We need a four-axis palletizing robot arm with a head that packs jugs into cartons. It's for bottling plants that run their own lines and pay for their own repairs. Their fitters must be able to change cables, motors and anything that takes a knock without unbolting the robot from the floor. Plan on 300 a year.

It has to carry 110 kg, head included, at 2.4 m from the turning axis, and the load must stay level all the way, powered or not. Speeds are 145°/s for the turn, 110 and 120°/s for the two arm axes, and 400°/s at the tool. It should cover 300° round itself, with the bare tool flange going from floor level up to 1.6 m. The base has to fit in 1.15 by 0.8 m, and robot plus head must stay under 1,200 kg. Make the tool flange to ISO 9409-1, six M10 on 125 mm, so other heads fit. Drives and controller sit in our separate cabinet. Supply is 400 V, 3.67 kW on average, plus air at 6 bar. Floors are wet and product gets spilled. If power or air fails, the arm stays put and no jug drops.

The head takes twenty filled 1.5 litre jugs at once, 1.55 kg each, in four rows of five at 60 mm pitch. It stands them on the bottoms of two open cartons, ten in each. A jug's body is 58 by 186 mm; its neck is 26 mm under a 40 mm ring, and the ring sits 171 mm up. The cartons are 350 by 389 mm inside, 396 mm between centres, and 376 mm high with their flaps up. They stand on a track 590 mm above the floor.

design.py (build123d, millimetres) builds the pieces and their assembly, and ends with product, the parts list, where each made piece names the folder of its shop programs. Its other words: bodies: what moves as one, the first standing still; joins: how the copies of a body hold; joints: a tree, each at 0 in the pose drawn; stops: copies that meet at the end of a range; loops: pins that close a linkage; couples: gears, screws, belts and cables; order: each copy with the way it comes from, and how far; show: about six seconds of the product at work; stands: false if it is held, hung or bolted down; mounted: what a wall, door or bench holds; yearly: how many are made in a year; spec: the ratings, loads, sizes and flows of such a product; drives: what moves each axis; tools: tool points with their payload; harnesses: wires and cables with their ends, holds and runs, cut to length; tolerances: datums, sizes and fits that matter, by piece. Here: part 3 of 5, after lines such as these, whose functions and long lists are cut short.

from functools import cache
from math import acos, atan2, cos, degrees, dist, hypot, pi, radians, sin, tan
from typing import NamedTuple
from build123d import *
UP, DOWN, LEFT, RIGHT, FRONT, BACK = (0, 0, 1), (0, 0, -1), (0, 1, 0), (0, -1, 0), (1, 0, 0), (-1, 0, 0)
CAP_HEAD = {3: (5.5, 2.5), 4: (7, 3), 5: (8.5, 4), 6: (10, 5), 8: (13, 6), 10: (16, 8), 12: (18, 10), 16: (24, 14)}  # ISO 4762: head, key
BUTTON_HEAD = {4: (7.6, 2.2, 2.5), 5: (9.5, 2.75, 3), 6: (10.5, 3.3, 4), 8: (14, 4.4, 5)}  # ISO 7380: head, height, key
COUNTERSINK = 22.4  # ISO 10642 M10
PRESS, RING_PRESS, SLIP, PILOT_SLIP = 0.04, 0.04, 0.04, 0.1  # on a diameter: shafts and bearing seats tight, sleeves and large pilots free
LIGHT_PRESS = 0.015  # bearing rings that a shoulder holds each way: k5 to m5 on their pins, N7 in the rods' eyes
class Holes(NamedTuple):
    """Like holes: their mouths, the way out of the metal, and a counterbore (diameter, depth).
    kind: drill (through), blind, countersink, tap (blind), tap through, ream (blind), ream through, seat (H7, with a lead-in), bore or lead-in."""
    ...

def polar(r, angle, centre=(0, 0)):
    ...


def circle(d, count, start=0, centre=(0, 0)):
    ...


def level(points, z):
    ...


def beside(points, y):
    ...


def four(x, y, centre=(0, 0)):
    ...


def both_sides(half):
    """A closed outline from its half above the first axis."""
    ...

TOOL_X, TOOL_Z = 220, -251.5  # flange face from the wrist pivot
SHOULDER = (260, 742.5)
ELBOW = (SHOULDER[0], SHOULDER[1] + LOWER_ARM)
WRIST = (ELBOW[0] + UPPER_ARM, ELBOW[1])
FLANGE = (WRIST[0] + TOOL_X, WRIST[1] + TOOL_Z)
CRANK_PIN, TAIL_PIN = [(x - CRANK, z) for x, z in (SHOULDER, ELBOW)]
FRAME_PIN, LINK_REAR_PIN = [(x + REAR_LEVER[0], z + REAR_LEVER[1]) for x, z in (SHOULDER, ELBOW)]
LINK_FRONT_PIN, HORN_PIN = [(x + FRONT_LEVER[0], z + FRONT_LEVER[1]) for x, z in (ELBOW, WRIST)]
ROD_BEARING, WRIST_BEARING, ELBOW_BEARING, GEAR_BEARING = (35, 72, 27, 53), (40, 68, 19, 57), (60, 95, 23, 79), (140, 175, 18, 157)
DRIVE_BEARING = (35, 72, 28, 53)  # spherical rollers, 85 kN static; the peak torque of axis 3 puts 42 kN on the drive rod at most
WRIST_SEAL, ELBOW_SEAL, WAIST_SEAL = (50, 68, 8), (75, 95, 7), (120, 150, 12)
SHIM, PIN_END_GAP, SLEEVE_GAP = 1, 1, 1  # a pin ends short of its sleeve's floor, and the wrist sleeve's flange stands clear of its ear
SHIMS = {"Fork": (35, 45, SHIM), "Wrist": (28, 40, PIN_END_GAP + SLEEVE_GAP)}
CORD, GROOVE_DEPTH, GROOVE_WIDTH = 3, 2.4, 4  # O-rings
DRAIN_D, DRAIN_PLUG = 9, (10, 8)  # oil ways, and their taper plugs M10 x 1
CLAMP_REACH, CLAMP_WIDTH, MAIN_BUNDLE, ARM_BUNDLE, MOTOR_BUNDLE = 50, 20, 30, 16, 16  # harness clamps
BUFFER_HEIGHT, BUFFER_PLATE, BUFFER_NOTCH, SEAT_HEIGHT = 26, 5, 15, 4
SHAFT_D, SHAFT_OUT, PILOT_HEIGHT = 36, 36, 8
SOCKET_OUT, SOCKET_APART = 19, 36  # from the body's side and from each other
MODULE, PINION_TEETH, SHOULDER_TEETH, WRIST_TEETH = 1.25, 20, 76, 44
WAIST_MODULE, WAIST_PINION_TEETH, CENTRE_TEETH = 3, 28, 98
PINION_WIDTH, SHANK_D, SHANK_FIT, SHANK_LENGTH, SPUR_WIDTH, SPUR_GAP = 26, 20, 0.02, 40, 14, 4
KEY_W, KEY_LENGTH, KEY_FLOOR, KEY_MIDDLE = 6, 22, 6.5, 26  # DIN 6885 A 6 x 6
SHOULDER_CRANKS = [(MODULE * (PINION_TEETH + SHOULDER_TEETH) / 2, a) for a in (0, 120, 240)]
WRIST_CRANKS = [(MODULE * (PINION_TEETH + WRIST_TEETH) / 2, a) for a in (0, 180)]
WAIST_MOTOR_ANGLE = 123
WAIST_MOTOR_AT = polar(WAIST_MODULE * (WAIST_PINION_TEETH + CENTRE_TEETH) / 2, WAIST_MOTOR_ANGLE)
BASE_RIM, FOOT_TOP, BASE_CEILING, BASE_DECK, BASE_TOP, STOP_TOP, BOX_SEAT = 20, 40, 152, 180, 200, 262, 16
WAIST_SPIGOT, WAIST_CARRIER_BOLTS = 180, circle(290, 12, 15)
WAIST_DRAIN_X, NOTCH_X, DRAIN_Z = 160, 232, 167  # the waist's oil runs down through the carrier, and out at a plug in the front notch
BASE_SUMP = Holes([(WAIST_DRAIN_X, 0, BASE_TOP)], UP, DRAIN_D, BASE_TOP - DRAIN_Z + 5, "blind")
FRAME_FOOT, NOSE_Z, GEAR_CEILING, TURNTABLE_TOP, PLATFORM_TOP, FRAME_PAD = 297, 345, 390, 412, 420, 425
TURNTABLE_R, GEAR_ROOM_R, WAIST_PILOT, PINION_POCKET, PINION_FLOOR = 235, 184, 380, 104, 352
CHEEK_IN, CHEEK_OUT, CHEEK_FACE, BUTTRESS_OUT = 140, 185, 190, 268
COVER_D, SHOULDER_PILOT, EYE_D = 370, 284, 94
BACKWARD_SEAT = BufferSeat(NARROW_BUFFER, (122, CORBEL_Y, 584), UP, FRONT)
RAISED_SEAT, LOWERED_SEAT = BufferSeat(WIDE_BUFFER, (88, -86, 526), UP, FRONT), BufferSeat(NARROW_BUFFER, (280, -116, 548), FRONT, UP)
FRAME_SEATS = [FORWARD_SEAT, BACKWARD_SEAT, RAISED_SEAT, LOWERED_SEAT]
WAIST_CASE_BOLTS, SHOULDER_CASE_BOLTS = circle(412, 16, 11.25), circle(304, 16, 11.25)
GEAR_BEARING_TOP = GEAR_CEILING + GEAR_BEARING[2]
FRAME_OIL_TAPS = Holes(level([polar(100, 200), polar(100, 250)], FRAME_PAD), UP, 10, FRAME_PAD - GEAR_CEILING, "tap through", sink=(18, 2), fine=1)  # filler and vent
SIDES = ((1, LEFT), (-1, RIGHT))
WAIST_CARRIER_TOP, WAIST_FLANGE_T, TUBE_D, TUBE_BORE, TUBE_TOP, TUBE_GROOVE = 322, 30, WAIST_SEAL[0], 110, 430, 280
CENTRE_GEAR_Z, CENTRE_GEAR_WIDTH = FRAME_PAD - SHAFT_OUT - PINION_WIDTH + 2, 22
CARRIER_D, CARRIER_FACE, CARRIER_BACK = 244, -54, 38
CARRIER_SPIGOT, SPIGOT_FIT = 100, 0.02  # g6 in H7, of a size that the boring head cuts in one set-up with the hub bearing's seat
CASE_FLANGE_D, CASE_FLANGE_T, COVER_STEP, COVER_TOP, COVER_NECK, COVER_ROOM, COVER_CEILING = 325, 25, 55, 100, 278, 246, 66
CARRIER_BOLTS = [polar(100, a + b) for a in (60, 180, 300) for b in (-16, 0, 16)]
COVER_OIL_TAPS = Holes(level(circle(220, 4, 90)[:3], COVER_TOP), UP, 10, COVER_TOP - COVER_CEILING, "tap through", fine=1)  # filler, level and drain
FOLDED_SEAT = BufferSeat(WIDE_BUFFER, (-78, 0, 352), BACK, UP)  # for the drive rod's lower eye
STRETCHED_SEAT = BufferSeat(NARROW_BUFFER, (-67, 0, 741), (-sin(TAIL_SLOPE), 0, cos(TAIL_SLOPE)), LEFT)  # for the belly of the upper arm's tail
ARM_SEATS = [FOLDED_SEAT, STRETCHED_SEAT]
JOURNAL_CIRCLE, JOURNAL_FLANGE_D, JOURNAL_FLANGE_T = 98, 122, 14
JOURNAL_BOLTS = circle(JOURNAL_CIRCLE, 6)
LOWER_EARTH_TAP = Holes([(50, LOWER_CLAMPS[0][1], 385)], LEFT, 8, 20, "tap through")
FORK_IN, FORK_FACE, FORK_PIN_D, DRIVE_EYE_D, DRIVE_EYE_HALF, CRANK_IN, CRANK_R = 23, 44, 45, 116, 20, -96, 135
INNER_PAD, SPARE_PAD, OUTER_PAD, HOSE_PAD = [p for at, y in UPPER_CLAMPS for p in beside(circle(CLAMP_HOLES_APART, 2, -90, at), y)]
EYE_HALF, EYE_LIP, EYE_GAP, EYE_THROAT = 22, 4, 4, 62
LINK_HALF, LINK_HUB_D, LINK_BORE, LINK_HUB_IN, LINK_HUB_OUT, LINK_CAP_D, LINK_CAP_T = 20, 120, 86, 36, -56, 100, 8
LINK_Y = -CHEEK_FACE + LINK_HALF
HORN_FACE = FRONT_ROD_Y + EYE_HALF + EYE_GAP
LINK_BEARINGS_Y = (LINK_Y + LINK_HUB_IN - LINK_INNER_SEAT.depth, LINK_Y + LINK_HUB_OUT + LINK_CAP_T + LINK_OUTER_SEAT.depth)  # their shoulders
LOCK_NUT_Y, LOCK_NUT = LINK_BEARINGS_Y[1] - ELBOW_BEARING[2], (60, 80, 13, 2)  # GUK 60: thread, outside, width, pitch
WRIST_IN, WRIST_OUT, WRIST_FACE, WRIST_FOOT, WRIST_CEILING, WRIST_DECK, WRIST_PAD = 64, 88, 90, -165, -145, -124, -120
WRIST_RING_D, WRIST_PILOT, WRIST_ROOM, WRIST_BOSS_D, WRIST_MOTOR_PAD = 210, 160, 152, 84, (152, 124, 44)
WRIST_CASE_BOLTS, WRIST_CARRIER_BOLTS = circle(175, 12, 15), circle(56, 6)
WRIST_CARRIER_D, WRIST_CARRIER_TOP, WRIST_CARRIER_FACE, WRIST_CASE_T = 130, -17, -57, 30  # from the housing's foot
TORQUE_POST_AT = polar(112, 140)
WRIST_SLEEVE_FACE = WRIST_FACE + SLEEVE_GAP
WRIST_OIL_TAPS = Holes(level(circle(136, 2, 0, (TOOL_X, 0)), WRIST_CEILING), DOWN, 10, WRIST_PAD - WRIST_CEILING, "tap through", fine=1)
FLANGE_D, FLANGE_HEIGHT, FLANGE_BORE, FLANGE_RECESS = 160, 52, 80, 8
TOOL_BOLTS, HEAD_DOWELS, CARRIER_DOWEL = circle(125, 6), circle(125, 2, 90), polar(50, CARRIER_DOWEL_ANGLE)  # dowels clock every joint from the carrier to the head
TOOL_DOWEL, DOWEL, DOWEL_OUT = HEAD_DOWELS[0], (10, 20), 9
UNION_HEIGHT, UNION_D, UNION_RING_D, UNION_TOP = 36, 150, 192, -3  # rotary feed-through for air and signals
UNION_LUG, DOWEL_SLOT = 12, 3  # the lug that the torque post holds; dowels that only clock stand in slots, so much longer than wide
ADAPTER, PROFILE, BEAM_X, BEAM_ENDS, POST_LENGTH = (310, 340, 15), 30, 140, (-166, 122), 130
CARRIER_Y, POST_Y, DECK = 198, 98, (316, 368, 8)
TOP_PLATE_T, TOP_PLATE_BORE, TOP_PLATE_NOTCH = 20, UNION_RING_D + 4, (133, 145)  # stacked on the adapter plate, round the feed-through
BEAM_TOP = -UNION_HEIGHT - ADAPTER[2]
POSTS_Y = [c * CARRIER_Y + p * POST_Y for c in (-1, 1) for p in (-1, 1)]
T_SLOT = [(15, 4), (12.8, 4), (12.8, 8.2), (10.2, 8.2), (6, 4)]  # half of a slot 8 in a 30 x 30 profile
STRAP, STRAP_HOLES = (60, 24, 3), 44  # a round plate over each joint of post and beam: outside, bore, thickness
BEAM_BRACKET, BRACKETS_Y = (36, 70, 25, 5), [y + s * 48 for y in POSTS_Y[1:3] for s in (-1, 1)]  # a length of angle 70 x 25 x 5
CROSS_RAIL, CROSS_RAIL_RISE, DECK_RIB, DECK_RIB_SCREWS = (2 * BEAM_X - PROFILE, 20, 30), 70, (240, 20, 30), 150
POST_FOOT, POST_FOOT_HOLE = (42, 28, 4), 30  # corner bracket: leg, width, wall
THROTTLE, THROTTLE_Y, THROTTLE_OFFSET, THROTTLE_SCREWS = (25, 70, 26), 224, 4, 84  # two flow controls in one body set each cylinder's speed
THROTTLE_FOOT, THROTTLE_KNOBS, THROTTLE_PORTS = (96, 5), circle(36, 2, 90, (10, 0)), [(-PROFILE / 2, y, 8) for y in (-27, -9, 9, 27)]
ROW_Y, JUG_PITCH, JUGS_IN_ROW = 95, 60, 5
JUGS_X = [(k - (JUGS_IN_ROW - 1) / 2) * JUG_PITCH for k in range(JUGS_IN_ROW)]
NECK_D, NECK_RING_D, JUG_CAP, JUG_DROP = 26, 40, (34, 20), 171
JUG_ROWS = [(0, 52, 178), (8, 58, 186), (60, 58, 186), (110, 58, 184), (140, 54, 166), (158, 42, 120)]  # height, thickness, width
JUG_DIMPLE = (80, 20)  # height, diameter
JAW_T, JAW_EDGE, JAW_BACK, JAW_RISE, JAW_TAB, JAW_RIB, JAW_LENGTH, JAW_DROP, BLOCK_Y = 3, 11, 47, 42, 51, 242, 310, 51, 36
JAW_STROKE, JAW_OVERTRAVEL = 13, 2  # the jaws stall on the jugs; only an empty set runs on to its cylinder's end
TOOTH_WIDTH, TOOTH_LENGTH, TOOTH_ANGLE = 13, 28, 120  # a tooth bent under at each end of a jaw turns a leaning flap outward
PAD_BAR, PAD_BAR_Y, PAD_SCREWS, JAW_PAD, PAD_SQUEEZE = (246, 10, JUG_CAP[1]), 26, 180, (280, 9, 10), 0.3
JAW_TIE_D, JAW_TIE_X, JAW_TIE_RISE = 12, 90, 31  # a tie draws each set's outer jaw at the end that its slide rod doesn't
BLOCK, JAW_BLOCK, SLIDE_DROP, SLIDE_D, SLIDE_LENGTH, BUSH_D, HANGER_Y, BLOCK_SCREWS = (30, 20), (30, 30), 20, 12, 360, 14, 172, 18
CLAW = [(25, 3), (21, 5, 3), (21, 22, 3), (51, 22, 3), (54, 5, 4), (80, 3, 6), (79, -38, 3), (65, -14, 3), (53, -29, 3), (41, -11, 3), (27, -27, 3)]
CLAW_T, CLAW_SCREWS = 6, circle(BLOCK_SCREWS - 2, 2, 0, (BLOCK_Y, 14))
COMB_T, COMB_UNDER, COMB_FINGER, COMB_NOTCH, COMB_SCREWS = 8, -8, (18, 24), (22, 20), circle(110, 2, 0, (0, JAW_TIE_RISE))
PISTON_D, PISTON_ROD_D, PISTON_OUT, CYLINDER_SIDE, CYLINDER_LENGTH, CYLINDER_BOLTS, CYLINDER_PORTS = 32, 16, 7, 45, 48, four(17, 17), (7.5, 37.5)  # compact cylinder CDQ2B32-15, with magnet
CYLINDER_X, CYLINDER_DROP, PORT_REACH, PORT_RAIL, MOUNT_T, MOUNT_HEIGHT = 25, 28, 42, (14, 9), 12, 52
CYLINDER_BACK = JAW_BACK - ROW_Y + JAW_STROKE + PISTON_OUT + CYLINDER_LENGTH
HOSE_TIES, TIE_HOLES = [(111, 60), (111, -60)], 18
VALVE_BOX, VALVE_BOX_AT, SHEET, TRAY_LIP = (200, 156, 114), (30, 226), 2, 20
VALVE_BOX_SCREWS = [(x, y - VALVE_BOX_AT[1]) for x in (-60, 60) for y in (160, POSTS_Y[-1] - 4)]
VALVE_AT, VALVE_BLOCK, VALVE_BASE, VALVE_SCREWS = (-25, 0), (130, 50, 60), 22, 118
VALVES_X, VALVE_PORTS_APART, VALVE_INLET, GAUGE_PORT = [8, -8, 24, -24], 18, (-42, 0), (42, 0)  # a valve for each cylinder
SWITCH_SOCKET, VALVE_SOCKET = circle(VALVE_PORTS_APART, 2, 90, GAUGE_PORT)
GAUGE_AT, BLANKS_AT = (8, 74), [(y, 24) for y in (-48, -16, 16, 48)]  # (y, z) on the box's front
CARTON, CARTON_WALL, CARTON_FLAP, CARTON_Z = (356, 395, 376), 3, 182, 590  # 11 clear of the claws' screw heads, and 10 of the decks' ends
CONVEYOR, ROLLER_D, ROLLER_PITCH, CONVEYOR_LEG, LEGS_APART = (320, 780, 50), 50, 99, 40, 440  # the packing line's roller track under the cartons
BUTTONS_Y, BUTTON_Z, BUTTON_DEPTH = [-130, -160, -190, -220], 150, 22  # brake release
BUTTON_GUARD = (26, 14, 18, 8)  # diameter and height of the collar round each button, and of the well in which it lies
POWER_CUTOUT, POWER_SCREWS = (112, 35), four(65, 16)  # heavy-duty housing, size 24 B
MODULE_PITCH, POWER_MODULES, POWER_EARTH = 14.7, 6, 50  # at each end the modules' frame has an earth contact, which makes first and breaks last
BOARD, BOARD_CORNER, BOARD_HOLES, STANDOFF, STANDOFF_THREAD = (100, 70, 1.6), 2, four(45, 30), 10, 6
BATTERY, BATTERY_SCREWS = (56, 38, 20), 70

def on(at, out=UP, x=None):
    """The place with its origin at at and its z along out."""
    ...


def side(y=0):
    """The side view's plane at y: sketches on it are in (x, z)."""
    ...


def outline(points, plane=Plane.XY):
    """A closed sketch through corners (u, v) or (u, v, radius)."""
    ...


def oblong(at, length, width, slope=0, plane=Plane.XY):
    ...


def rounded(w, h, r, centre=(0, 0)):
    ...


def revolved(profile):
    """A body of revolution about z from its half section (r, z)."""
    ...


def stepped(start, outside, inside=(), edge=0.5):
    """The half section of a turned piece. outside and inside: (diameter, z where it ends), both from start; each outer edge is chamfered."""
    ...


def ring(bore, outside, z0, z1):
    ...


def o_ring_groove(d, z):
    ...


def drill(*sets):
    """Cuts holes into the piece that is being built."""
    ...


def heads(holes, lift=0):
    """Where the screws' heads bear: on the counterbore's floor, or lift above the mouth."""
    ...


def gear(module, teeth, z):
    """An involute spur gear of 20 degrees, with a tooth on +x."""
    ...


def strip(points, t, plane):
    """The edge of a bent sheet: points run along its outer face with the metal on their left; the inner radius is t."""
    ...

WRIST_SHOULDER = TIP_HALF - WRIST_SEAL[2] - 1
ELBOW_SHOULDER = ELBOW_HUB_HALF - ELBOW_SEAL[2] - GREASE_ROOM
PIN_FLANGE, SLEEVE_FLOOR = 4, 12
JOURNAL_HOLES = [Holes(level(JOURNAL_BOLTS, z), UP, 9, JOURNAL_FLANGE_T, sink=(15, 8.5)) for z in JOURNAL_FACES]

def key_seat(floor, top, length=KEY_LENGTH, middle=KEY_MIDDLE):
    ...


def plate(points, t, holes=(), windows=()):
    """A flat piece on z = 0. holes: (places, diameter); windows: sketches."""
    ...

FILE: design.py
def make_elbow_shim():
    """Half a ring, cut in thicknesses 0.05 apart. The jacking screws pass between the two halves."""
    with BuildPart() as part:
        with BuildSketch():
            Circle(JOURNAL_FLANGE_D / 2)
            Circle(ELBOW_SEAL[0] / 2 + 0.5, mode=Mode.SUBTRACT)
            with Locations(*JOURNAL_BOLTS):
                Circle(JOURNAL_HOLES[0].d / 2, mode=Mode.SUBTRACT)
            split(bisect_by=Plane.YZ.offset(6))
        extrude(amount=SHIM)
    return part.part


def make_measuring_board():
    return plate(rounded(*BOARD[:2], BOARD_CORNER), BOARD[2], [(BOARD_HOLES, 3.2)])


def make_brake_release_board():
    return plate(rounded(*BOARD[:2], BOARD_CORNER), BOARD[2], [(BOARD_HOLES, 3.2)])


# ======== The packing head
VALVE_BOX_PLACES = [(VALVE_BOX_AT[0] + x, VALVE_BOX_AT[1] + y) for x, y in VALVE_BOX_SCREWS]
ADAPTER_HOLES, END_BAR_HOLES = [[Holes(level(places, ADAPTER[2]), UP, d, ADAPTER[2], kind) for places, d, kind in sets] for sets in (
    [(TOOL_BOLTS, 11, "drill"), (HEAD_DOWELS, DOWEL[0], "ream through"), (four(BEAM_X, POSTS_Y[2]), 9, "drill"), (VALVE_BOX_PLACES[::2], 6, "tap through"), ([p for at in HOSE_TIES for p in circle(TIE_HOLES, 2, 0, at)], 6, "drill")],
    [(circle(2 * BEAM_X, 2), 9, "drill"), ([(x, y - POSTS_Y[-1]) for x, y in VALVE_BOX_PLACES[1::2]], 6, "tap through")])]
BEAM_SECTION = [(c * u - s * v, s * u + c * v) for c, s in ((1, 0), (0, 1), (-1, 0), (0, -1)) for u, v in [(u, -v) for u, v in T_SLOT] + T_SLOT[::-1] + [(15, 14), (14, 15)]]
BEAM_HOLES = Holes([(0, y, PROFILE / 2) for y in (-POST_Y, POST_Y)], UP, 8.5, PROFILE)
ADAPTER_EDGE_TAPS = [Holes([(s * ADAPTER[0] / 2, y, ADAPTER[2] / 2) for y in BRACKETS_Y], (s, 0, 0), 6, 13, "tap") for s in (1, -1)]
BRACKET_SCREWS = [(0, -ADAPTER[2] / 2), (0, -ADAPTER[2] - PROFILE / 2)]  # from the adapter plate's top: into the adapter plate, and into the beam's slot
BRACKET_TOP_SCREW = (0, TOP_PLATE_T + BEAM_BRACKET[3], -10)
BEAM_BRACKET_SECTION = [(TOP_PLATE_T + t - down, t - back) for _, height, reach, t in [BEAM_BRACKET] for down, back in ((0, 0), (height, 0), (height, t), (t, t), (t, reach), (0, reach))]
BEAM_BRACKET_HOLES = [Holes(level(BRACKET_SCREWS, BEAM_BRACKET[3]), UP, 7, BEAM_BRACKET[3]), Holes([BRACKET_TOP_SCREW], LEFT, 7, BEAM_BRACKET[3])]
TOP_PLATE_HOLES = [Holes(level(four(BEAM_X, POSTS_Y[2]), TOP_PLATE_T), UP, 9, TOP_PLATE_T),
                   Holes([(s * (ADAPTER[0] / 2 + BRACKET_TOP_SCREW[2]), y, TOP_PLATE_T) for s in (1, -1) for y in BRACKETS_Y], UP, 6, 13, "tap")]
POST_TAPS = [Holes([(0, 0, POST_LENGTH)], UP, 8, 18, "tap"), Holes([(0, 0, 0)], DOWN, 8, 20, "tap"),
             Holes([(0, PROFILE / 2, POST_FOOT_HOLE)], LEFT, 6, PROFILE, "tap through"), Holes([(PROFILE / 2, 0, CROSS_RAIL_RISE)], FRONT, 6.6, PROFILE),
             Holes([(PROFILE / 2, 0, POST_LENGTH + PROFILE / 2 - STRAP_HOLES)], FRONT, 6, 12, "tap")]
CROSS_RAIL_TAPS = [Holes([(s * CROSS_RAIL[0] / 2, 0, CROSS_RAIL[2] / 2)], (s, 0, 0), 6, 14, "tap") for s in (1, -1)]
DECK_RIB_HOLES = Holes(level(circle(DECK_RIB_SCREWS, 2), DECK_RIB[2]), UP, 6.6, DECK_RIB[2])
DECK_TAPS = Holes(level(four(DECK_RIB_SCREWS / 2, HANGER_Y) + four(BEAM_X, POST_Y - PROFILE / 2 - POST_FOOT_HOLE), DECK[2]), UP, 6, DECK[2], "tap through")
POST_FOOT_HOLES = [Holes([(POST_FOOT_HOLE, 0, POST_FOOT[2])], UP, 6.6, POST_FOOT[2]), Holes([(POST_FOOT[2], 0, POST_FOOT_HOLE)], FRONT, 6.6, POST_FOOT[2])]
DECK_SLOTS = [(x, s * y) for x in (-96, -48, 0, 48, 96) for y in (52, 76, 100, 124, 148) for s in (1, -1)] + [(x, y) for x in (-96, 96) for y in (-24, 0, 24)]
HANGERS = four(BEAM_X, HANGER_Y)
HANGER_SCREWS = [p for at in HANGERS for p in circle(BLOCK_SCREWS, 2, 0, at)]
JAW_SCREWS = [p for x in (BEAM_X, -BEAM_X) for p in circle(BLOCK_SCREWS, 2, 0, (x, BLOCK_Y))]
SLIDE_RISE, PISTON_RISE = JAW_DROP - SLIDE_DROP, JAW_DROP - CYLINDER_DROP  # above the jaws
HANGER_HEIGHT, JAW_BLOCK_HEIGHT = SLIDE_DROP + 22, SLIDE_RISE + 15
BLOCK_TAPS = Holes(level(circle(BLOCK_SCREWS, 2), 0), DOWN, 5, 10, "tap")
HANGER_BORE, GUIDE_BORE, CLAMP_BORE = [Holes([(0, width / 2, z)], LEFT, d, width, "ream through")
                                       for (_, width), z, d in ((BLOCK, SLIDE_DROP, BUSH_D), (JAW_BLOCK, SLIDE_RISE, BUSH_D), (JAW_BLOCK, SLIDE_RISE, SLIDE_D))]
CLAMP_CLAW_TAPS, GUIDE_CLAW_TAPS = [Holes([(s * JAW_BLOCK[0] / 2, y - BLOCK_Y, z) for y, z in CLAW_SCREWS], (s, 0, 0), 5, 12, "tap") for s in (1, -1)]
CLAW_HOLES, COMB_TAPS = Holes(level(CLAW_SCREWS, CLAW_T), UP, 5.5, CLAW_T), Holes(level(COMB_SCREWS, COMB_T), UP, 5, COMB_T, "tap through")
CLAMP_SET_TAP = Holes([(BLOCK[0] / 2, 0, SLIDE_RISE)], FRONT, 6, BLOCK[0] / 2 - 4, "tap through")
JAW_PATH = [(JAW_EDGE, -JAW_T), (JAW_BACK, -JAW_T), (JAW_BACK, JAW_RISE)]
TOOTH_CORNER = (JAW_LENGTH / 2 + 2 * JAW_T * tan(radians(TOOTH_ANGLE / 2)), 0)
TOOTH_PATH = [polar(TOOTH_LENGTH, -TOOTH_ANGLE, TOOTH_CORNER), TOOTH_CORNER, (BEAM_X, 0)]
JAW_PAD_HOLES = Holes(level(circle(PAD_SCREWS, 2, 0, (0, PAD_BAR_Y)), -JAW_T), DOWN, 5.5, JAW_T)
JAW_HOLES = [Holes([(x, 0, 0) for x in JUGS_X], UP, NECK_D, JAW_T), Holes(level(JAW_SCREWS, 0), UP, 5.5, JAW_T), JAW_PAD_HOLES, Holes([(CYLINDER_X, JAW_BACK, PISTON_RISE)], LEFT, 9, JAW_T),
             Holes(beside(COMB_SCREWS, JAW_BACK), LEFT, 5.5, JAW_T),
             Holes([(-JAW_TIE_X, JAW_BACK, JAW_TIE_RISE)], LEFT, 6.6, JAW_T), Holes([(JAW_TIE_X, JAW_BACK, JAW_TIE_RISE)], LEFT, JAW_TIE_D + 2, JAW_T)]  # the other set's tie passes the last
JAW_RELIEF = (4, JAW_BACK - 3 * JAW_T)  # between the bent back and the flat tabs under the blocks: width, and y of its round end
JAW_TIE_LENGTH = 2 * ROW_Y - JAW_T
JAW_TIE_TAPS = [Holes([(0, 0, 0)], DOWN, 6, 12, "tap"), Holes([(0, 0, JAW_TIE_LENGTH)], UP, 6, 12, "tap")]
PAD_BAR_TAPS = Holes(level(circle(PAD_SCREWS, 2), 0), DOWN, 5, 11, "tap")
MOUNT_SCREWS = [p for s in (1, -1) for p in circle(BLOCK_SCREWS, 2, 0, (s * CYLINDER_X, s * (CYLINDER_BACK + MOUNT_T / 2)))]
MOUNT_TAPS = Holes([(x, MOUNT_T / 2, CYLINDER_DROP + z) for x, z in CYLINDER_BOLTS], LEFT, 5, MOUNT_T, "tap through")


def make_adapter_plate():
    with BuildPart() as part:
        add(plate(rounded(*ADAPTER[:2], 3), ADAPTER[2], [([(0, 0)], FLANGE_BORE + 0.4)]))
        drill(*ADAPTER_HOLES, *ADAPTER_EDGE_TAPS)
    return part.part


def make_top_plate():
    """It stiffens the adapter plate and carries the beams' brackets. The valve box stands in one of its two notches."""
    (x, y), (u, v) = (ADAPTER[0] / 2, ADAPTER[1] / 2), TOP_PLATE_NOTCH
    with BuildPart() as part:
        add(plate(both_sides([(x, y, 3), (u, y, 12), (u, v, 3), (-u, v, 3), (-u, y, 12), (-x, y, 3)]), TOP_PLATE_T, [([(0, 0)], TOP_PLATE_BORE)]))
        with BuildSketch():
            with Locations(*HOSE_TIES):
                SlotCenterToCenter(TIE_HOLES, 16)  # windows over the hoses' ties
        extrude(amount=TOP_PLATE_T, mode=Mode.SUBTRACT)
        drill(*TOP_PLATE_HOLES)
    return part.part


def make_end_bar():
    with BuildPart() as part:
        add(plate(four(ADAPTER[0] / 2, 20), ADAPTER[2]))
        drill(*END_BAR_HOLES)
    return part.part


def make_beam():
    with BuildPart() as part:
        extrude(outline(BEAM_SECTION, side(BEAM_ENDS[1])), BEAM_ENDS[1] - BEAM_ENDS[0])
        drill(BEAM_HOLES)
    return part.part


def block(size, height, *holes):
    with BuildPart() as part:
        with BuildSketch():
            Rectangle(*size)
        extrude(amount=height)
        drill(*holes)
    return part.part


def make_post():
    return block((PROFILE, PROFILE), POST_LENGTH, *POST_TAPS)


def make_post_strap():
    outside, bore, t = STRAP
    with BuildPart() as part:
        with BuildSketch():
            Circle(outside / 2)
            Circle(bore / 2, mode=Mode.SUBTRACT)
            with Locations(*circle(STRAP_HOLES, 2, 90)):
                Circle(3.3, mode=Mode.SUBTRACT)
        extrude(amount=t)
    return part.part


def make_beam_bracket():
    """It hooks over the top plate and reaches down to a beam; z = 0 lies on the plates' edge."""
    with BuildPart() as part:
        extrude(outline(BEAM_BRACKET_SECTION, Plane.YZ), BEAM_BRACKET[0] / 2, both=True)
        drill(*BEAM_BRACKET_HOLES)
    return part.part


def make_cross_rail():
    return block(CROSS_RAIL[:2], CROSS_RAIL[2], *CROSS_RAIL_TAPS)


def make_deck_rib():
    return block(DECK_RIB[:2], DECK_RIB[2], DECK_RIB_HOLES)


def make_deck():
    holes = [(four(BEAM_X, POST_Y), 9), (HANGER_SCREWS + MOUNT_SCREWS, 6)]
    ports = [oblong((s * CYLINDER_X, s * (CYLINDER_BACK - sum(CYLINDER_PORTS) / 2)), CYLINDER_PORTS[1] - CYLINDER_PORTS[0] + 14, 14, 90) for s in (1, -1)]
    with BuildPart() as part:
        add(plate(rounded(*DECK[:2], 5), DECK[2], holes, ports + [oblong(at, 36, 13) for at in DECK_SLOTS]))
        drill(DECK_TAPS)
    return part.part


def make_cylinder_mount():
    return block((CYLINDER_SIDE, MOUNT_T), MOUNT_HEIGHT, BLOCK_TAPS, MOUNT_TAPS)


def make_hanger():
    return block(BLOCK, HANGER_HEIGHT, BLOCK_TAPS, HANGER_BORE)


def make_jaw_guide():
    return block(JAW_BLOCK, JAW_BLOCK_HEIGHT, BLOCK_TAPS, GUIDE_BORE, GUIDE_CLAW_TAPS)


def make_jaw_clamp():
    return block(JAW_BLOCK, JAW_BLOCK_HEIGHT, BLOCK_TAPS, CLAMP_BORE, CLAMP_SET_TAP, CLAMP_CLAW_TAPS)


def make_jaw():
    """An angle with a notch for each neck; the row of jugs is on y = 0, and their neck rings rest on z = 0."""
    (gap, floor), back, end = JAW_RELIEF, JAW_RIB / 2, JAW_LENGTH / 2
    with BuildPart() as part:
        extrude(outline([(0, JAW_EDGE), (end, JAW_EDGE), (end, JAW_TAB), (back + gap / 2, JAW_TAB), (back + gap / 2, floor + JAW_T), (0, floor + JAW_T)]), -JAW_T)
        extrude(oblong((back + gap / 2, JAW_TAB), 2 * (JAW_TAB - floor), gap, 90), -JAW_T, mode=Mode.SUBTRACT)
        extrude(strip(TOOTH_PATH, JAW_T, side(JAW_EDGE + TOOTH_WIDTH)), TOOTH_WIDTH)
        mirror(about=Plane.YZ)
        extrude(strip(JAW_PATH, JAW_T, Plane.YZ), JAW_RIB / 2, both=True)
        drill(*JAW_HOLES)
    return part.part


def make_claw():
    with BuildPart() as part:
        extrude(outline(CLAW), CLAW_T)
        drill(CLAW_HOLES)
    return part.part


def make_comb():
    """Its two notches clear the jaw tie's screw."""
    (width, length), (gap, floor), end = COMB_FINGER, COMB_NOTCH, JAW_RIB / 2
    fingers = [(x + JUG_PITCH / 2 + u, COMB_UNDER - v, 2) for x in JUGS_X[:-1] for u, v in ((-width / 2, 0), (0, length), (width / 2, 0))]
    notches = [(x + s * gap / 2, z, 4) for x in (JAW_TIE_X, -JAW_TIE_X) for s, z in ((1, JAW_RISE), (1, floor), (-1, floor), (-1, JAW_RISE))]
    with BuildPart() as part:
        extrude(outline([(-end, COMB_UNDER, 4), *fingers, (end, COMB_UNDER, 4), (end, JAW_RISE, 4), *notches, (-end, JAW_RISE, 4)]), COMB_T)
        drill(COMB_TAPS)
    return part.part


def make_pad_bar():
    return block(PAD_BAR[:2], PAD_BAR[2], PAD_BAR_TAPS)


def make_jaw_pad():
    """Rubber of 40 Shore A with a notch for each cap; the row of jugs is on y = 0."""
    length, width, t = JAW_PAD
    return plate(four(length / 2, width / 2, (0, PAD_BAR_Y - (PAD_BAR[1] + width) / 2)), t, [([(x, 0) for x in JUGS_X], JUG_CAP[0] - 2 * PAD_SQUEEZE)])


def make_jaw_tie():
    with BuildPart() as part:
        with BuildSketch():
            Circle(JAW_TIE_D / 2)
        extrude(amount=JAW_TIE_LENGTH)
        drill(*JAW_TIE_TAPS)
    return part.part


TRAY_HEIGHT, TRAY_HALF = VALVE_BOX[2] - SHEET, VALVE_BOX[1] / 2 - 2 * SHEET
TRAY_PATH = [(v, u) for u, v in both_sides([(TRAY_HEIGHT, TRAY_LIP - VALVE_BOX[0] / 2), (TRAY_HEIGHT, -VALVE_BOX[0] / 2), (0, -VALVE_BOX[0] / 2)])]
HOOD_PATH = [(v, u) for u, v in both_sides([(1, VALVE_BOX[1] / 2), (VALVE_BOX[2], VALVE_BOX[1] / 2)])]
HOOD_SCREWS = four(VALVE_BOX[0] / 2 - 12, 50)
HOOD_HOLES = Holes(level(HOOD_SCREWS, VALVE_BOX[2]), UP, 4.5, SHEET)
TRAY_NUT_HOLES = Holes(level(HOOD_SCREWS, TRAY_HEIGHT - SHEET), DOWN, 5.4, SHEET)  # for self-clinching nuts M4
TRAY_HOLES = [Holes(level(VALVE_BOX_SCREWS, SHEET), UP, 6.6, SHEET), Holes(level(circle(VALVE_SCREWS, 2, 0, VALVE_AT), 0), DOWN, 4.5, SHEET),
              Holes([(VALVE_BOX[0] / 2, y, z) for y, z in [GAUGE_AT] + BLANKS_AT], FRONT, 16.2, SHEET)]
TRAY_WINDOW = rounded(102, 34, 4, VALVE_AT)

def make_valve_tray():
    with BuildPart() as part:
        extrude(strip(TRAY_PATH, SHEET, side()), TRAY_HALF, both=True)
        extrude(outline(TRAY_WINDOW), SHEET, mode=Mode.SUBTRACT)
        drill(TRAY_NUT_HOLES, *TRAY_HOLES)
    return part.part


def make_valve_hood():
    with BuildPart() as part:
        extrude(strip(HOOD_PATH, SHEET, Plane.YZ), VALVE_BOX[0] / 2, both=True)
        drill(HOOD_HOLES)
    return part.part


def make_o_ring(d):
    """Seals a pilot of diameter d."""
    with BuildPart() as part:
        Torus(d / 2 - GROOVE_DEPTH + CORD / 2, CORD / 2)
    return part.part


def motor_stack(m):
    """Where stator, brake and resolver begin and end."""
    return [(round(m.length * a), round(m.length * b)) for a, b in ((0.12, 0.6), (0.63, 0.79), (0.85, 0.95))]


def motor_sockets(m):
    """The mouths of the power and the resolver socket, which look toward the flange."""
    return [(m.body / 2 + SOCKET_OUT, y, m.sockets) for y in (-SOCKET_APART / 2, SOCKET_APART / 2)]


def make_motor_housing(m):
    stator, brake, resolver = motor_stack(m)
    bolt, seam = 12 if m.flange > 150 else 8, resolver[0]
    with BuildPart() as part:
        extrude(outline(rounded(m.cover, m.cover, m.corner + 1.5 * (m.cover - m.body)), Plane.XY.offset(seam)), m.length - seam)  # the resolver's cover
        fillet(part.edges().group_by(Axis.Z)[-1], 5)
        extrude(outline(rounded(m.body - 2, m.body - 2, m.corner)), seam)
        extrude(outline(rounded(m.body, m.body, m.corner)), seam - 1.5)
        with Locations(*level(circle(m.cover_screws, 4, 45), m.length)):  # the cover's sunk screws
            add([ring(8.5, 10.5, -5, 0), hexagon(4, -3, 0)], mode=Mode.SUBTRACT)
        extrude(outline(rounded(m.flange, m.flange, bolt + 2)), m.flange_t)
        extrude(outline(rounded(m.body + 6, m.body + 6, m.corner + 10)), m.length / 4)  # the front end shield
        extrude(outline(rounded(2 * SOCKET_OUT + 20, 2 * SOCKET_APART, 8, (m.body / 2 + SOCKET_OUT - 12, 0)), Plane.XY.offset(m.sockets + 12)), 37)
        for x, y, z in motor_sockets(m):
            with Locations((x, y, z)):
                add(ring(0, 23 if y < 0 else 14, 0, 14))
        add(ring(0, m.pilot - PILOT_SLIP, -PILOT_HEIGHT, 0))
        add(o_ring_groove(m.pilot, -PILOT_HEIGHT / 2), mode=Mode.SUBTRACT)
        add(ring(0, m.body / 2, m.length - 1, m.length), mode=Mode.SUBTRACT)
        rooms = [(SHAFT_D + 0.1, stator[0]), (m.stator, brake[1]), (SHAFT_D + 0.1, resolver[0]), (62, resolver[1])]
        add(revolved(stepped(-PILOT_HEIGHT, rooms, edge=0)), mode=Mode.SUBTRACT)
        drill(Holes(level(circle(m.circle, 4, 45), m.flange_t), UP, bolt * 1.125, m.flange_t))
    return part.part


def make_motor_stator(m):
    return ring(m.rotor + 2, m.stator, *motor_stack(m)[0])


def make_motor_brake(m):
    return ring(SHAFT_D + 0.4, m.stator - 12, *motor_stack(m)[1])


def make_motor_resolver(m):
    return ring(SHAFT_D + 0.6, 62, *motor_stack(m)[2])


ROTOR_TAP = Holes([(0, 0, SHANK_LENGTH + 1 - SHAFT_OUT)], DOWN, 6, 16, "tap")


def make_motor_rotor(m):
    stator, _, resolver = motor_stack(m)
    with BuildPart() as part:
        add(revolved(stepped(-SHAFT_OUT, [(SHAFT_D, stator[0] + 0.5), (m.rotor, stator[1]), (SHAFT_D, resolver[1] - 0.5)], edge=0)))
        drill(Holes([(0, 0, -SHAFT_OUT)], DOWN, SHANK_D, SHANK_LENGTH + 1, "seat"), ROTOR_TAP)
        add(key_seat(KEY_FLOOR, KEY_FLOOR + KEY_W + 0.3, 2 * SHANK_LENGTH, -SHAFT_OUT), mode=Mode.SUBTRACT)
    return part.part


def make_key():
    return key_seat(KEY_FLOOR, KEY_FLOOR + KEY_W)


WAIST_CARRIER_TAPS = Holes(level(WAIST_CARRIER_BOLTS, BASE_TOP), DOWN, 16, 30, "tap")
WAIST_CASE_HOLES = Holes(level(WAIST_CASE_BOLTS, FRAME_FOOT - WAIST_FLANGE_T), DOWN, 13.5, WAIST_FLANGE_T)
LOWER_GEAR_BEARING = WAIST_CARRIER_TOP - GEAR_BEARING[2]


def make_waist_reducer_carrier():
    outside = [(WAIST_SPIGOT - PILOT_SLIP, BASE_TOP), (386, 235), (340, WAIST_CARRIER_TOP - 12), (352, WAIST_CARRIER_TOP)]
    inside = [(TUBE_D, LOWER_GEAR_BEARING - 1), (164, LOWER_GEAR_BEARING), (GEAR_BEARING[1], WAIST_CARRIER_TOP)]
    with BuildPart() as part:
        add(revolved(stepped(BASE_TOP - 8, outside, inside, 1)))
        drill(WAIST_CARRIER_TAPS, Holes(BASE_SUMP.at, DOWN, DRAIN_D, WAIST_CARRIER_TOP - BASE_TOP), Holes([(WAIST_DRAIN_X, 0, 239)], BACK, 6, 12))
    return part.part


def make_waist_reducer_case():
    under = FRAME_FOOT - WAIST_FLANGE_T
    with BuildPart() as part:
        add(revolved([(175, 240), (194, 240), (218, under), (175, under)]))
        with Locations(*WAIST_CASE_BOLTS):  # scallops round the screws leave a rib between each two
            add(revolved([(0, 238), (30, 238), (18, under + 1), (0, under + 1)]), mode=Mode.SUBTRACT)
        add(revolved(stepped(235.5, [(384, under), (440, FRAME_FOOT), (WAIST_PILOT - PILOT_SLIP, FRAME_FOOT + 11)], [(340.1, FRAME_FOOT + 11)], 1)))
        add(o_ring_groove(WAIST_PILOT, FRAME_FOOT + 5), mode=Mode.SUBTRACT)
        drill(WAIST_CASE_HOLES)
    return part.part


def make_waist_reducer_centre_gear():
    d = GEAR_BEARING[0] + LIGHT_PRESS
    with BuildPart() as part:
        add(revolved(stepped(LOWER_GEAR_BEARING, [(d, WAIST_CARRIER_TOP), (d + 10, GEAR_CEILING), (d, GEAR_BEARING_TOP)])))
        extrude(gear(WAIST_MODULE, CENTRE_TEETH, CENTRE_GEAR_Z), CENTRE_GEAR_WIDTH, dir=UP)
        add(ring(0, TUBE_D + 4, LOWER_GEAR_BEARING, GEAR_BEARING_TOP), mode=Mode.SUBTRACT)
    return part.part


CARRIER_HOLES = Holes(level(CARRIER_BOLTS, CARRIER_BACK), UP, 17.5, CARRIER_BACK - CARRIER_FACE)
CRANKSHAFT_D = 24


def crankshaft_bores(cranks, z, depth):
    return Holes(level([polar(*c) for c in cranks], z), UP, CRANKSHAFT_D + 0.1, depth + 0.5, "bore")


def make_shoulder_reducer_carrier():
    with BuildPart() as part:
        add(revolved(stepped(CARRIER_FACE - 8, [(CARRIER_SPIGOT - SPIGOT_FIT, CARRIER_FACE), (CARRIER_D + 12, -50.5), (CARRIER_D - 8, CASE_FLANGE_T + 9.5), (CARRIER_D, CARRIER_BACK)], edge=1)))
        add(o_ring_groove(CARRIER_SPIGOT, CARRIER_FACE - 4), mode=Mode.SUBTRACT)
        drill(CARRIER_HOLES, crankshaft_bores(SHOULDER_CRANKS, CARRIER_BACK, 84), Holes([(0, 0, CARRIER_BACK)], UP, 40, 84, "bore"))
    return part.part


def make_shoulder_reducer_case():
    pilot, top = SHOULDER_PILOT - PILOT_SLIP, CASE_FLANGE_T + 9
    with BuildPart() as part:
        add(revolved(stepped(-50, [(pilot, 0), (CASE_FLANGE_D, CASE_FLANGE_T), (pilot, top)], [(CARRIER_D - 7.9, top)], 1)))
        add(o_ring_groove(SHOULDER_PILOT, CASE_FLANGE_T + 4.5), mode=Mode.SUBTRACT)
        drill(Holes(level(SHOULDER_CASE_BOLTS, 0), DOWN, 13, CASE_FLANGE_T))
    return part.part


def make_reducer_crankshaft(teeth, length):
    """An eccentric shaft with its spur gear, from the back of the carrier."""
    with BuildPart() as part:
        extrude(gear(MODULE, teeth, SPUR_GAP), SPUR_WIDTH - 1, dir=UP)
        add(ring(0, CRANKSHAFT_D, -length, SPUR_GAP + SPUR_WIDTH))
    return part.part


WRIST_CASE_HOLES = Holes(level(WRIST_CASE_BOLTS, -WRIST_CASE_T), DOWN, 9, WRIST_CASE_T, sink=(16, 9))
WRIST_CARRIER_TAPS = Holes(level(WRIST_CARRIER_BOLTS, WRIST_CARRIER_FACE), DOWN, 10, 17, "tap")


def make_wrist_reducer_carrier():
    with BuildPart() as part:
        add(revolved(stepped(WRIST_CARRIER_FACE, [(WRIST_CARRIER_D - SLIP, WRIST_CARRIER_TOP - 4), (WRIST_CARRIER_D + 10, WRIST_CARRIER_TOP)], edge=1)))
        drill(WRIST_CARRIER_TAPS, crankshaft_bores(WRIST_CRANKS, WRIST_CARRIER_TOP, 14), Holes([(0, 0, WRIST_CARRIER_TOP)], UP, 32, 12, "bore"))
        drill(Holes([(0, 0, WRIST_CARRIER_FACE)], DOWN, DRAIN_D, WRIST_CARRIER_TOP - WRIST_CARRIER_FACE), Holes(level([CARRIER_DOWEL], WRIST_CARRIER_FACE), DOWN, DOWEL[0], DOWEL_OUT + 1, "ream"))
    return part.part


def make_wrist_reducer_case():
    with BuildPart() as part:
        add(revolved(stepped(-WRIST_CASE_T, [(190, 0), (WRIST_PILOT - PILOT_SLIP, 9)], [(WRIST_CARRIER_D + 0.06, WRIST_CARRIER_TOP - 4.5), (144, 9)], 1)))
        add(o_ring_groove(WRIST_PILOT, 4.5), mode=Mode.SUBTRACT)
        drill(WRIST_CASE_HOLES)
    return part.part


def make_bearing(size):
    """Its inner ring with the rolling elements, and its outer ring, standing on z = 0."""
    bore, outside, width, between = size
    inner, outer = [[(between - 2, width / 4 - play), (between + 3 + play, 0.75 * width + play), (between - 2, width)] for play in (0, 0.04)]
    outer = [(d + 2 * (d < between), z) for d, z in outer]
    return revolved(stepped(0, inner, [(bore, width)], 0)), revolved(stepped(0, [(outside, width)], outer, 0))


def make_lip_seal(size):
    r, outside, width = size[0] / 2, size[1] / 2, size[2]
    return revolved([(outside, 0), (outside, width), (r + 1.5, width), (r, 3), (r, 1), (r + 2, 1), (r + 3, width - 2), (outside - 2, width - 2), (outside - 2, 0)])


def make_lock_nut():
    thread, outside, width, _ = LOCK_NUT
    with BuildPart() as part:
        revolve(outline([(thread / 2, 0), (36.5, 0), (outside / 2, 2), (outside / 2, width), (thread / 2, width)], Plane.XZ), Axis.Z)
        with PolarLocations(outside / 2, 4):
            Box(6, 7, 2 * width, mode=Mode.SUBTRACT)
    return part.part


def hexagon(across, z0, z1):
    with BuildPart() as part:
        with BuildSketch(Plane.XY.offset(z0)):
            RegularPolygon(across / 2, 6, major_radius=False)
        extrude(amount=z1 - z0)
    return part.part


def socket_screw(d, length, head, key, deep):
    """head: the half section from the shank up to the top."""
    top = head[-1][1]
    with BuildPart() as part:
        revolve(outline([(0, -length), (d / 2 - 0.5, -length), (d / 2, 0.5 - length), *head, (0, top)], Plane.XZ), Axis.Z)
        add(hexagon(key, top - deep, top), mode=Mode.SUBTRACT)
    return part.part


@cache
def make_cap_screw(d, length):
    head, key = CAP_HEAD[d]
    return socket_screw(d, length, [(d / 2, 0), (head / 2, 0), (head / 2, 0.9 * d), (0.44 * head, d)], key, 0.55 * d)


@cache
def make_button_screw(d, length):
    head, height, key = BUTTON_HEAD[d]
    return socket_screw(d, length, [(d / 2, 0), (head / 2, 0), (head / 2, 0.2 * height), (0.42 * head, 0.6 * height), (0.65 * key, height)], key, 0.6 * height)


@cache
def make_countersunk_screw(length):
    return socket_screw(10, length, [(5, 5 - COUNTERSINK / 2), (COUNTERSINK / 2, 0)], 6, 4.4)


@cache
def make_set_screw(d, length):
    return socket_screw(d, length, [(d / 2, 0)], d / 2, 2)


@cache
def make_oil_plug():
    return socket_screw(10, 8, [(5, 0), (7, 0), (7, 4)], 5, 5)


def make_grease_nipple():
    with BuildPart() as part:
        add(revolved(stepped(-5.5, [(6, 1), (4.5, 8), (6.5, 12)], edge=0.8)))
        add(hexagon(7, 0.5, 4))
    return part.part


def make_grease_plug():
    return socket_screw(6, 6, [(3, 0), (5, 0), (5, 1.5)], 3, 2.5)


def make_washer(bore, outside, t):
    return ring(bore, outside, 0, t)


def make_shim(name):
    bore, outside, thick = SHIMS[name]
    return make_washer(bore + 0.1, outside, thick)


def make_earth_stud():
    return revolved(stepped(0, [(6.5, 1), (5, 10)], edge=0))


def make_clinch_nut():
    return revolved(stepped(-0.9, [(TRAY_NUT_HOLES.d, 0), (7.9, 2)], [(4, 2)], 0))


@cache
def make_stud(length):
    return ring(0, 8, -length, 0)


@cache
def make_nut(d, across, height):
    with BuildPart() as part:
        add(hexagon(across, 0, height))
        Hole(d / 2)
    return part.part


def make_diamond_pin():
    """Above z = 0 it is relieved along x, so it clocks the flange without fighting the carrier's pilot."""
    d, length = DOWEL
    with BuildPart() as part:
        add(revolved(stepped(DOWEL_OUT - length, [(d + PRESS, 0), (d - SLIP, DOWEL_OUT)], edge=1)))
        with BuildSketch():
            Rectangle(2 * d, 2 * d)
            Polygon((0.36 * d, 0), (0, 0.8 * d), (-0.36 * d, 0), (0, -0.8 * d), mode=Mode.SUBTRACT)
        extrude(amount=DOWEL_OUT, mode=Mode.SUBTRACT)
    return part.part


def make_slot_nut():
    """It bears under the slot's lips, on z = 0."""
    with BuildPart() as part:
        extrude(outline([(y, z) for z, y in both_sides([(1.6, 3.9), (0, 3.9), (0, 7.8), (-2.4, 7.8), (-4.4, 5.8)])], Plane.YZ), 9, both=True)
        Hole(3)
    return part.part


def make_buffer(b):
    with BuildPart() as part:
        extrude(outline(rounded(b.length, b.width, 5)), b.height)
        for x, y in b.screws:
            edge, slope = ((x, y / abs(y) * b.width / 2), 90) if abs(y) > 1 else ((x / abs(x) * b.length / 2, 0), 0)
            extrude(oblong(edge, 2 * dist(edge, (x, y)) + BUFFER_NOTCH, BUFFER_NOTCH, slope, Plane.XY.offset(BUFFER_PLATE)), b.height, mode=Mode.SUBTRACT)
        drill(Holes(level(b.screws, BUFFER_PLATE), UP, 9, BUFFER_PLATE))
    return part.part


CLAMP_TAP = Holes([(0, 0, CLAMP_REACH)], UP, 8, 30, "tap through")


def make_cable_clamp(bore):
    """A rubber-lined split ring about x, on a tapped stem along z."""
    with BuildPart() as part:
        Cylinder(bore / 2 + 4, CLAMP_WIDTH, rotation=(0, 90, 0))
        add(hexagon(13, 0, CLAMP_REACH))
        Cylinder(bore / 2, CLAMP_WIDTH, rotation=(0, 90, 0), mode=Mode.SUBTRACT)
        drill(CLAMP_TAP)
    return part.part


def make_panel_fitting(thread, collar, height, bore=0, inside=14):
    """A socket, gland, gauge or plug: its collar stands on the panel at z = 0, and its thread goes through."""
    return revolved(stepped(-inside, [(thread, 0), (collar, 0.7 * height), (0.8 * collar, height)], [(bore, height)]))


def make_brake_button():
    d, height, well, deep = BUTTON_GUARD
    return revolved(stepped(-BUTTON_DEPTH, [(16, 0), (d, height)], [(0, height - deep), (well, height)]))


def make_power_socket():
    with BuildPart() as part:
        add(plate(rounded(141, 44, 4), 5, [(POWER_SCREWS, 4.5)]))
        extrude(outline(rounded(120, 43, 5)), 29)
        extrude(outline(rounded(POWER_CUTOUT[0] - 2, POWER_CUTOUT[1] - 2, 3)), -10)
        extrude(outline(rounded(*POWER_CUTOUT, 3), Plane.XY.offset(29)), -16, mode=Mode.SUBTRACT)
        with Locations(*level(circle(2 * POWER_EARTH, 2), 20)):
            Box(2, 10, 14)  # the leading earth contacts
    return part.part


def make_standoff():
    with BuildPart() as part:
        add([hexagon(5.5, 0, STANDOFF), ring(0, 3, -STANDOFF_THREAD, 0)])
        add(ring(0, 3, 3, STANDOFF), mode=Mode.SUBTRACT)
    return part.part


def make_battery():
    with BuildPart() as part:
        add(plate(rounded(BATTERY_SCREWS + 12, 14, 3), 4, [(circle(BATTERY_SCREWS, 2), 4.5)]))
        extrude(outline(rounded(*BATTERY[:2], 4)), BATTERY[2])
    return part.part


def make_union_rotor():
    with BuildPart() as part:
        steps = [(FLANGE_BORE, -UNION_HEIGHT), (TOP_PLATE_BORE - 0.6, 6 - UNION_HEIGHT), (UNION_D, UNION_TOP + 0.5), (UNION_D + 8, 0), (FLANGE_BORE - SLIP, 6)]
        add(revolved(stepped(BEAM_TOP, steps)))
        drill(Holes(level(TOOL_BOLTS, 0), UP, 11, UNION_HEIGHT), Holes(level(HEAD_DOWELS[:1], -UNION_HEIGHT), DOWN, DOWEL[0], DOWEL_OUT + 1, "ream"))
        for place, z in ((TOOL_DOWEL, 0), (HEAD_DOWELS[1], -UNION_HEIGHT)):
            extrude(oblong(place, DOWEL[0] + DOWEL_SLOT, DOWEL[0] + SLIP / 2, 90, Plane.XY.offset(z)), DOWEL_OUT + 1, both=True, mode=Mode.SUBTRACT)
    return part.part


UNION_LUG_HOLE = Holes(level([TORQUE_POST_AT], UNION_TOP - UNION_LUG), DOWN, 9, UNION_LUG, sink=(15, 8))


def make_union_ring():
    with BuildPart() as part:
        add(ring(UNION_D + 0.1, UNION_RING_D, 6.5 - UNION_HEIGHT, UNION_TOP))
        extrude(outline([(16, 88), (16, 130, 10), (-40, 127, 20), (-104, 74, 10), (-76, 46), (-38, 76)], Plane.XY.offset(UNION_TOP)), -UNION_LUG)
        drill(UNION_LUG_HOLE)
    return part.part


TORQUE_TUBE, TORQUE_POST_LENGTH = (14, 2.5), WRIST_FOOT - TOOL_Z - UNION_TOP


def make_torque_post():
    """A length of tube that keeps the feed-through's ring from turning."""
    d, wall = TORQUE_TUBE
    return ring(d - 2 * wall, d, 0, TORQUE_POST_LENGTH)


CYLINDER_HOLES = Holes(level(CYLINDER_BOLTS, CYLINDER_LENGTH), UP, 5.5, CYLINDER_LENGTH, sink=(9, 7))
PISTON_STOP, PISTON_T, PISTON_END = CYLINDER_LENGTH - 12, 8, CYLINDER_LENGTH + PISTON_OUT + JAW_STROKE
PISTON_TAP = Holes([(0, 0, PISTON_END)], UP, 8, 13, "tap")


def make_cylinder_body():
    """Its back is on z = 0, and its two fittings look along +y."""
    with BuildPart() as part:
        extrude(outline(rounded(CYLINDER_SIDE, CYLINDER_SIDE, 3)), CYLINDER_LENGTH)
        extrude(outline(rounded(*PORT_RAIL, 2, (0, CYLINDER_SIDE / 2))), CYLINDER_LENGTH)
        add([on((0, 0, z), LEFT) * ring(0, 12, 0, PORT_REACH) for z in CYLINDER_PORTS])
        add(revolved(stepped(PISTON_STOP - JAW_OVERTRAVEL - PISTON_T - JAW_STROKE, [(PISTON_D, PISTON_STOP), (PISTON_ROD_D + 0.1, CYLINDER_LENGTH)], edge=0)), mode=Mode.SUBTRACT)
        drill(CYLINDER_HOLES)
    return part.part


def make_cylinder_piston():
    front = PISTON_STOP - JAW_OVERTRAVEL
    with BuildPart() as part:
        add(revolved(stepped(front - PISTON_T, [(PISTON_D - 0.1, front), (PISTON_ROD_D, PISTON_END)], edge=0)))
        drill(PISTON_TAP)
    return part.part


VALVE_OUTLETS = [circle(VALVE_PORTS_APART, 2, 90 if x > 0 else -90, (x, 0)) for x in VALVES_X]  # close, open
VALVE_TAPS = Holes(level(circle(VALVE_SCREWS, 2), 0), DOWN, 4, 10, "tap")


def make_valve_block():
    with BuildPart() as part:
        extrude(outline(rounded(*VALVE_BLOCK[:2], 3)), VALVE_BASE)
        with Locations(*[(x, 0, VALVE_BASE) for x in VALVES_X]):
            Box(15, VALVE_BLOCK[1] - 4, VALVE_BLOCK[2] - VALVE_BASE, align=(Align.CENTER, Align.CENTER, Align.MIN))
        with Locations(VALVE_INLET, VALVE_SOCKET, SWITCH_SOCKET, *[p for pair in VALVE_OUTLETS for p in pair]):
            add(ring(0, 12, -10, 0))
        drill(VALVE_TAPS)
    return part.part


THROTTLE_HOLES = Holes(level(circle(THROTTLE_SCREWS, 2, 90), THROTTLE_FOOT[1]), UP, 6.6, THROTTLE_FOOT[1])


def make_throttle_block():
    """It stands over a beam's slot on z = 0, with its four push-in fittings toward -x."""
    width, length, height = THROTTLE
    with BuildPart() as part:
        for long, high in (THROTTLE_FOOT, (length, height)):
            extrude(outline(rounded(width, long, 3, (THROTTLE_OFFSET, 0))), high)
        add([on(port, BACK) * ring(0, 10, -8, 0) for port in THROTTLE_PORTS])
        knob = [hexagon(11, 0, 5), revolved(stepped(0, [(6, 12), (13, 24)], edge=1))]
        add([Pos(*at, height) * body for at in THROTTLE_KNOBS for body in knob])
        drill(THROTTLE_HOLES)
    return part.part


def make_post_foot():
    """A corner bracket with two webs; the post stands against x = 0."""
    leg, width, wall = POST_FOOT
    with BuildPart() as part:
        extrude(outline([(0, 0), (leg, 0), (leg, wall + 1), (wall + 1, leg), (0, leg)], side()), width / 2, both=True)
        with Locations((wall, 0, wall)):
            Box(leg, width - 2 * wall, leg, align=(Align.MIN, Align.CENTER, Align.MIN), mode=Mode.SUBTRACT)
        drill(*POST_FOOT_HOLES)
    return part.part


def make_roller_track():
    """Two rails with their rollers, on two legs that are anchored to the floor."""
    (width, length, rail), axle = CONVEYOR, CARTON_Z - ROLLER_D / 2
    with BuildPart() as part:
        with BuildSketch(Plane((0, 0, axle), x_dir=UP, z_dir=FRONT)):
            with GridLocations(0, ROLLER_PITCH, 1, 8):
                Circle(ROLLER_D / 2)
        extrude(amount=width / 2 - 4, both=True)
        with Locations(*level(circle(width - 6, 2), axle - 8)):
            Box(6, length, rail)
        with Locations(*circle(LEGS_APART, 2, 90)):
            for size, z in (((width - 2, CONVEYOR_LEG, 20), axle - rail), ((CONVEYOR_LEG, CONVEYOR_LEG, axle - rail), 0), ((3 * CONVEYOR_LEG, 2 * CONVEYOR_LEG, 8), 0)):
                with Locations((0, 0, z)):
                    Box(*size, align=(Align.CENTER, Align.CENTER, Align.MIN))
    return part.part


def make_jug():
    """It hangs by its neck ring, whose underside is z = 0."""
    with BuildPart() as part:
        loft([outline(rounded(t, w, t / 4), Plane.XY.offset(z - JUG_DROP)) for z, t, w in JUG_ROWS[:2]])
        loft([outline(rounded(t, w, t / 4), Plane.XY.offset(z - JUG_DROP)) for z, t, w in JUG_ROWS[1:]])
        add(revolved(stepped(JUG_ROWS[-1][0] - JUG_DROP, [(NECK_D, 0), (NECK_RING_D, 3), JUG_CAP], edge=0)))
        z, d = JUG_DIMPLE
        add([on((s * JUG_ROWS[2][1] / 2, 0, z - JUG_DROP), (s, 0, 0)) * revolved([(0, -3), (d / 4, -3), (d / 2 + 3, 2), (0, 2)]) for s in (1, -1)], mode=Mode.SUBTRACT)
    return part.part


def make_carton():
    length, width, height = CARTON
    with BuildPart() as part:
        Box(*CARTON, align=(Align.CENTER, Align.CENTER, Align.MIN))
        with Locations((0, 0, CARTON_WALL + height / 2)):
            Box(length - 2 * CARTON_WALL, width - 2 * CARTON_WALL, height, mode=Mode.SUBTRACT)
        with Locations(*level(four(length / 2, width / 2), height)):
            Box(14, 14, 2 * CARTON_FLAP, mode=Mode.SUBTRACT)  # slits between the flaps
    return part.part


# ======== Where everything stands
def at(place, y=0):
    return Pos(place[0], y, place[1])


def across(place, y, out):
    return on((place[0], y, place[1]), out)


def meshed(radius, angle, teeth, pinion_teeth):
    """A gear at that radius and angle from a pinion, turned so that their teeth mesh."""
    return Pos(*polar(radius, angle)) * Rot(0, 0, angle + 180 + (180 + angle * pinion_teeth) / teeth)


def clamp_place(frame, place, y, out, slope):
    """A cable clamp whose stem points along out, for a cable that runs at that slope in the side view."""
    return frame * on((place[0], y, place[1]), out, (cos(radians(slope)), 0, sin(radians(slope))))


AT_SHOULDER, AT_ELBOW, AT_WRIST, AT_FLANGE = at(SHOULDER), at(ELBOW), at(WRIST), at(FLANGE)
SHOULDER_DRIVES = [on((SHOULDER[0], s * CHEEK_FACE, SHOULDER[1]), out, BACK) for s, out in SIDES]  # axis 2 on the left, axis 3 on the right
WRIST_DRIVE = AT_WRIST * Pos(TOOL_X, 0, WRIST_FOOT)
MAIN_MOTORS = [Pos(*WAIST_MOTOR_AT, FRAME_PAD) * Rot(0, 0, WAIST_MOTOR_ANGLE + 90)] + [d * Pos(0, 0, COVER_TOP) for d in SHOULDER_DRIVES]
TOOL_MOTOR = AT_WRIST * Pos(TOOL_X, 0, WRIST_PAD) * Rot(0, 0, 90)
ROTORS = [MAIN_MOTORS[0] * Rot(0, 0, 90), *MAIN_MOTORS[1:], TOOL_MOTOR * Rot(0, 0, -90)]
PINIONS = [r * Pos(0, 0, -SHAFT_OUT) for r in ROTORS]
ROD_PIVOTS = [across(FRAME_PIN, -CHEEK_FACE, RIGHT), across(LINK_REAR_PIN, -CHEEK_FACE, RIGHT), across(LINK_FRONT_PIN, LINK_Y + LINK_HALF, LEFT), across(HORN_PIN, HORN_FACE, RIGHT)]
FORKS = (CRANK_PIN, TAIL_PIN)
ROD_BEARINGS = [p * Pos(0, 0, EYE_GAP + EYE_LIP) for p in ROD_PIVOTS]
DRIVE_BEARINGS = [across(p, -DRIVE_BEARING[2] / 2, LEFT) for p in FORKS]
ELBOW_BEARINGS = [across(ELBOW, s * (ELBOW_SHOULDER - ELBOW_BEARING[2]), out) for s, out in SIDES] + [across(ELBOW, y, out) for y, out in zip(LINK_BEARINGS_Y, (LEFT, RIGHT))]
WRIST_BEARINGS = [across(WRIST, s * (WRIST_SHOULDER - WRIST_BEARING[2]), out) for s, out in SIDES]
SLEEVE_ENDS = [across(p, -face - PIN_FLANGE, RIGHT) for p, face in ((CRANK_PIN, FORK_FACE), (TAIL_PIN, FORK_FACE))] + [across(WRIST, WRIST_SLEEVE_FACE + PIN_FLANGE, LEFT)]
OIL_PLUGS = heads(FRAME_OIL_TAPS) + [d * p for d in SHOULDER_DRIVES for p in heads(COVER_OIL_TAPS)] + [AT_WRIST * Pos(x, y, WRIST_PAD) for x, y, _ in WRIST_OIL_TAPS.at]

BUFFERS = [RAISED_SEAT.place, AT_SHOULDER * FOLDED_SEAT.place]
NARROW_BUFFERS = [LOWERED_SEAT.place, AT_SHOULDER * STRETCHED_SEAT.place, BACKWARD_SEAT.place]
BUFFER_SCREWS = [frame * p for frame, seats in ((Pos(), FRAME_SEATS), (AT_SHOULDER, ARM_SEATS)) for seat in seats for p in heads(seat.taps, BUFFER_PLATE)]
IN_GROOVE = CORD / 2 - GROOVE_DEPTH
DOWELS = [AT_FLANGE * on((*place, z), out) * Pos(0, 0, DOWEL_OUT - DOWEL[1])
          for place, z, out in [(TOOL_DOWEL, 0, DOWN), *[(p, -UNION_HEIGHT, UP) for p in HEAD_DOWELS]]]
ARM_EARTHS = [AT_SHOULDER * on(LOWER_EARTH_TAP.at[0], LEFT, UP), AT_ELBOW * on(HOSE_PAD, LEFT, BACK)]
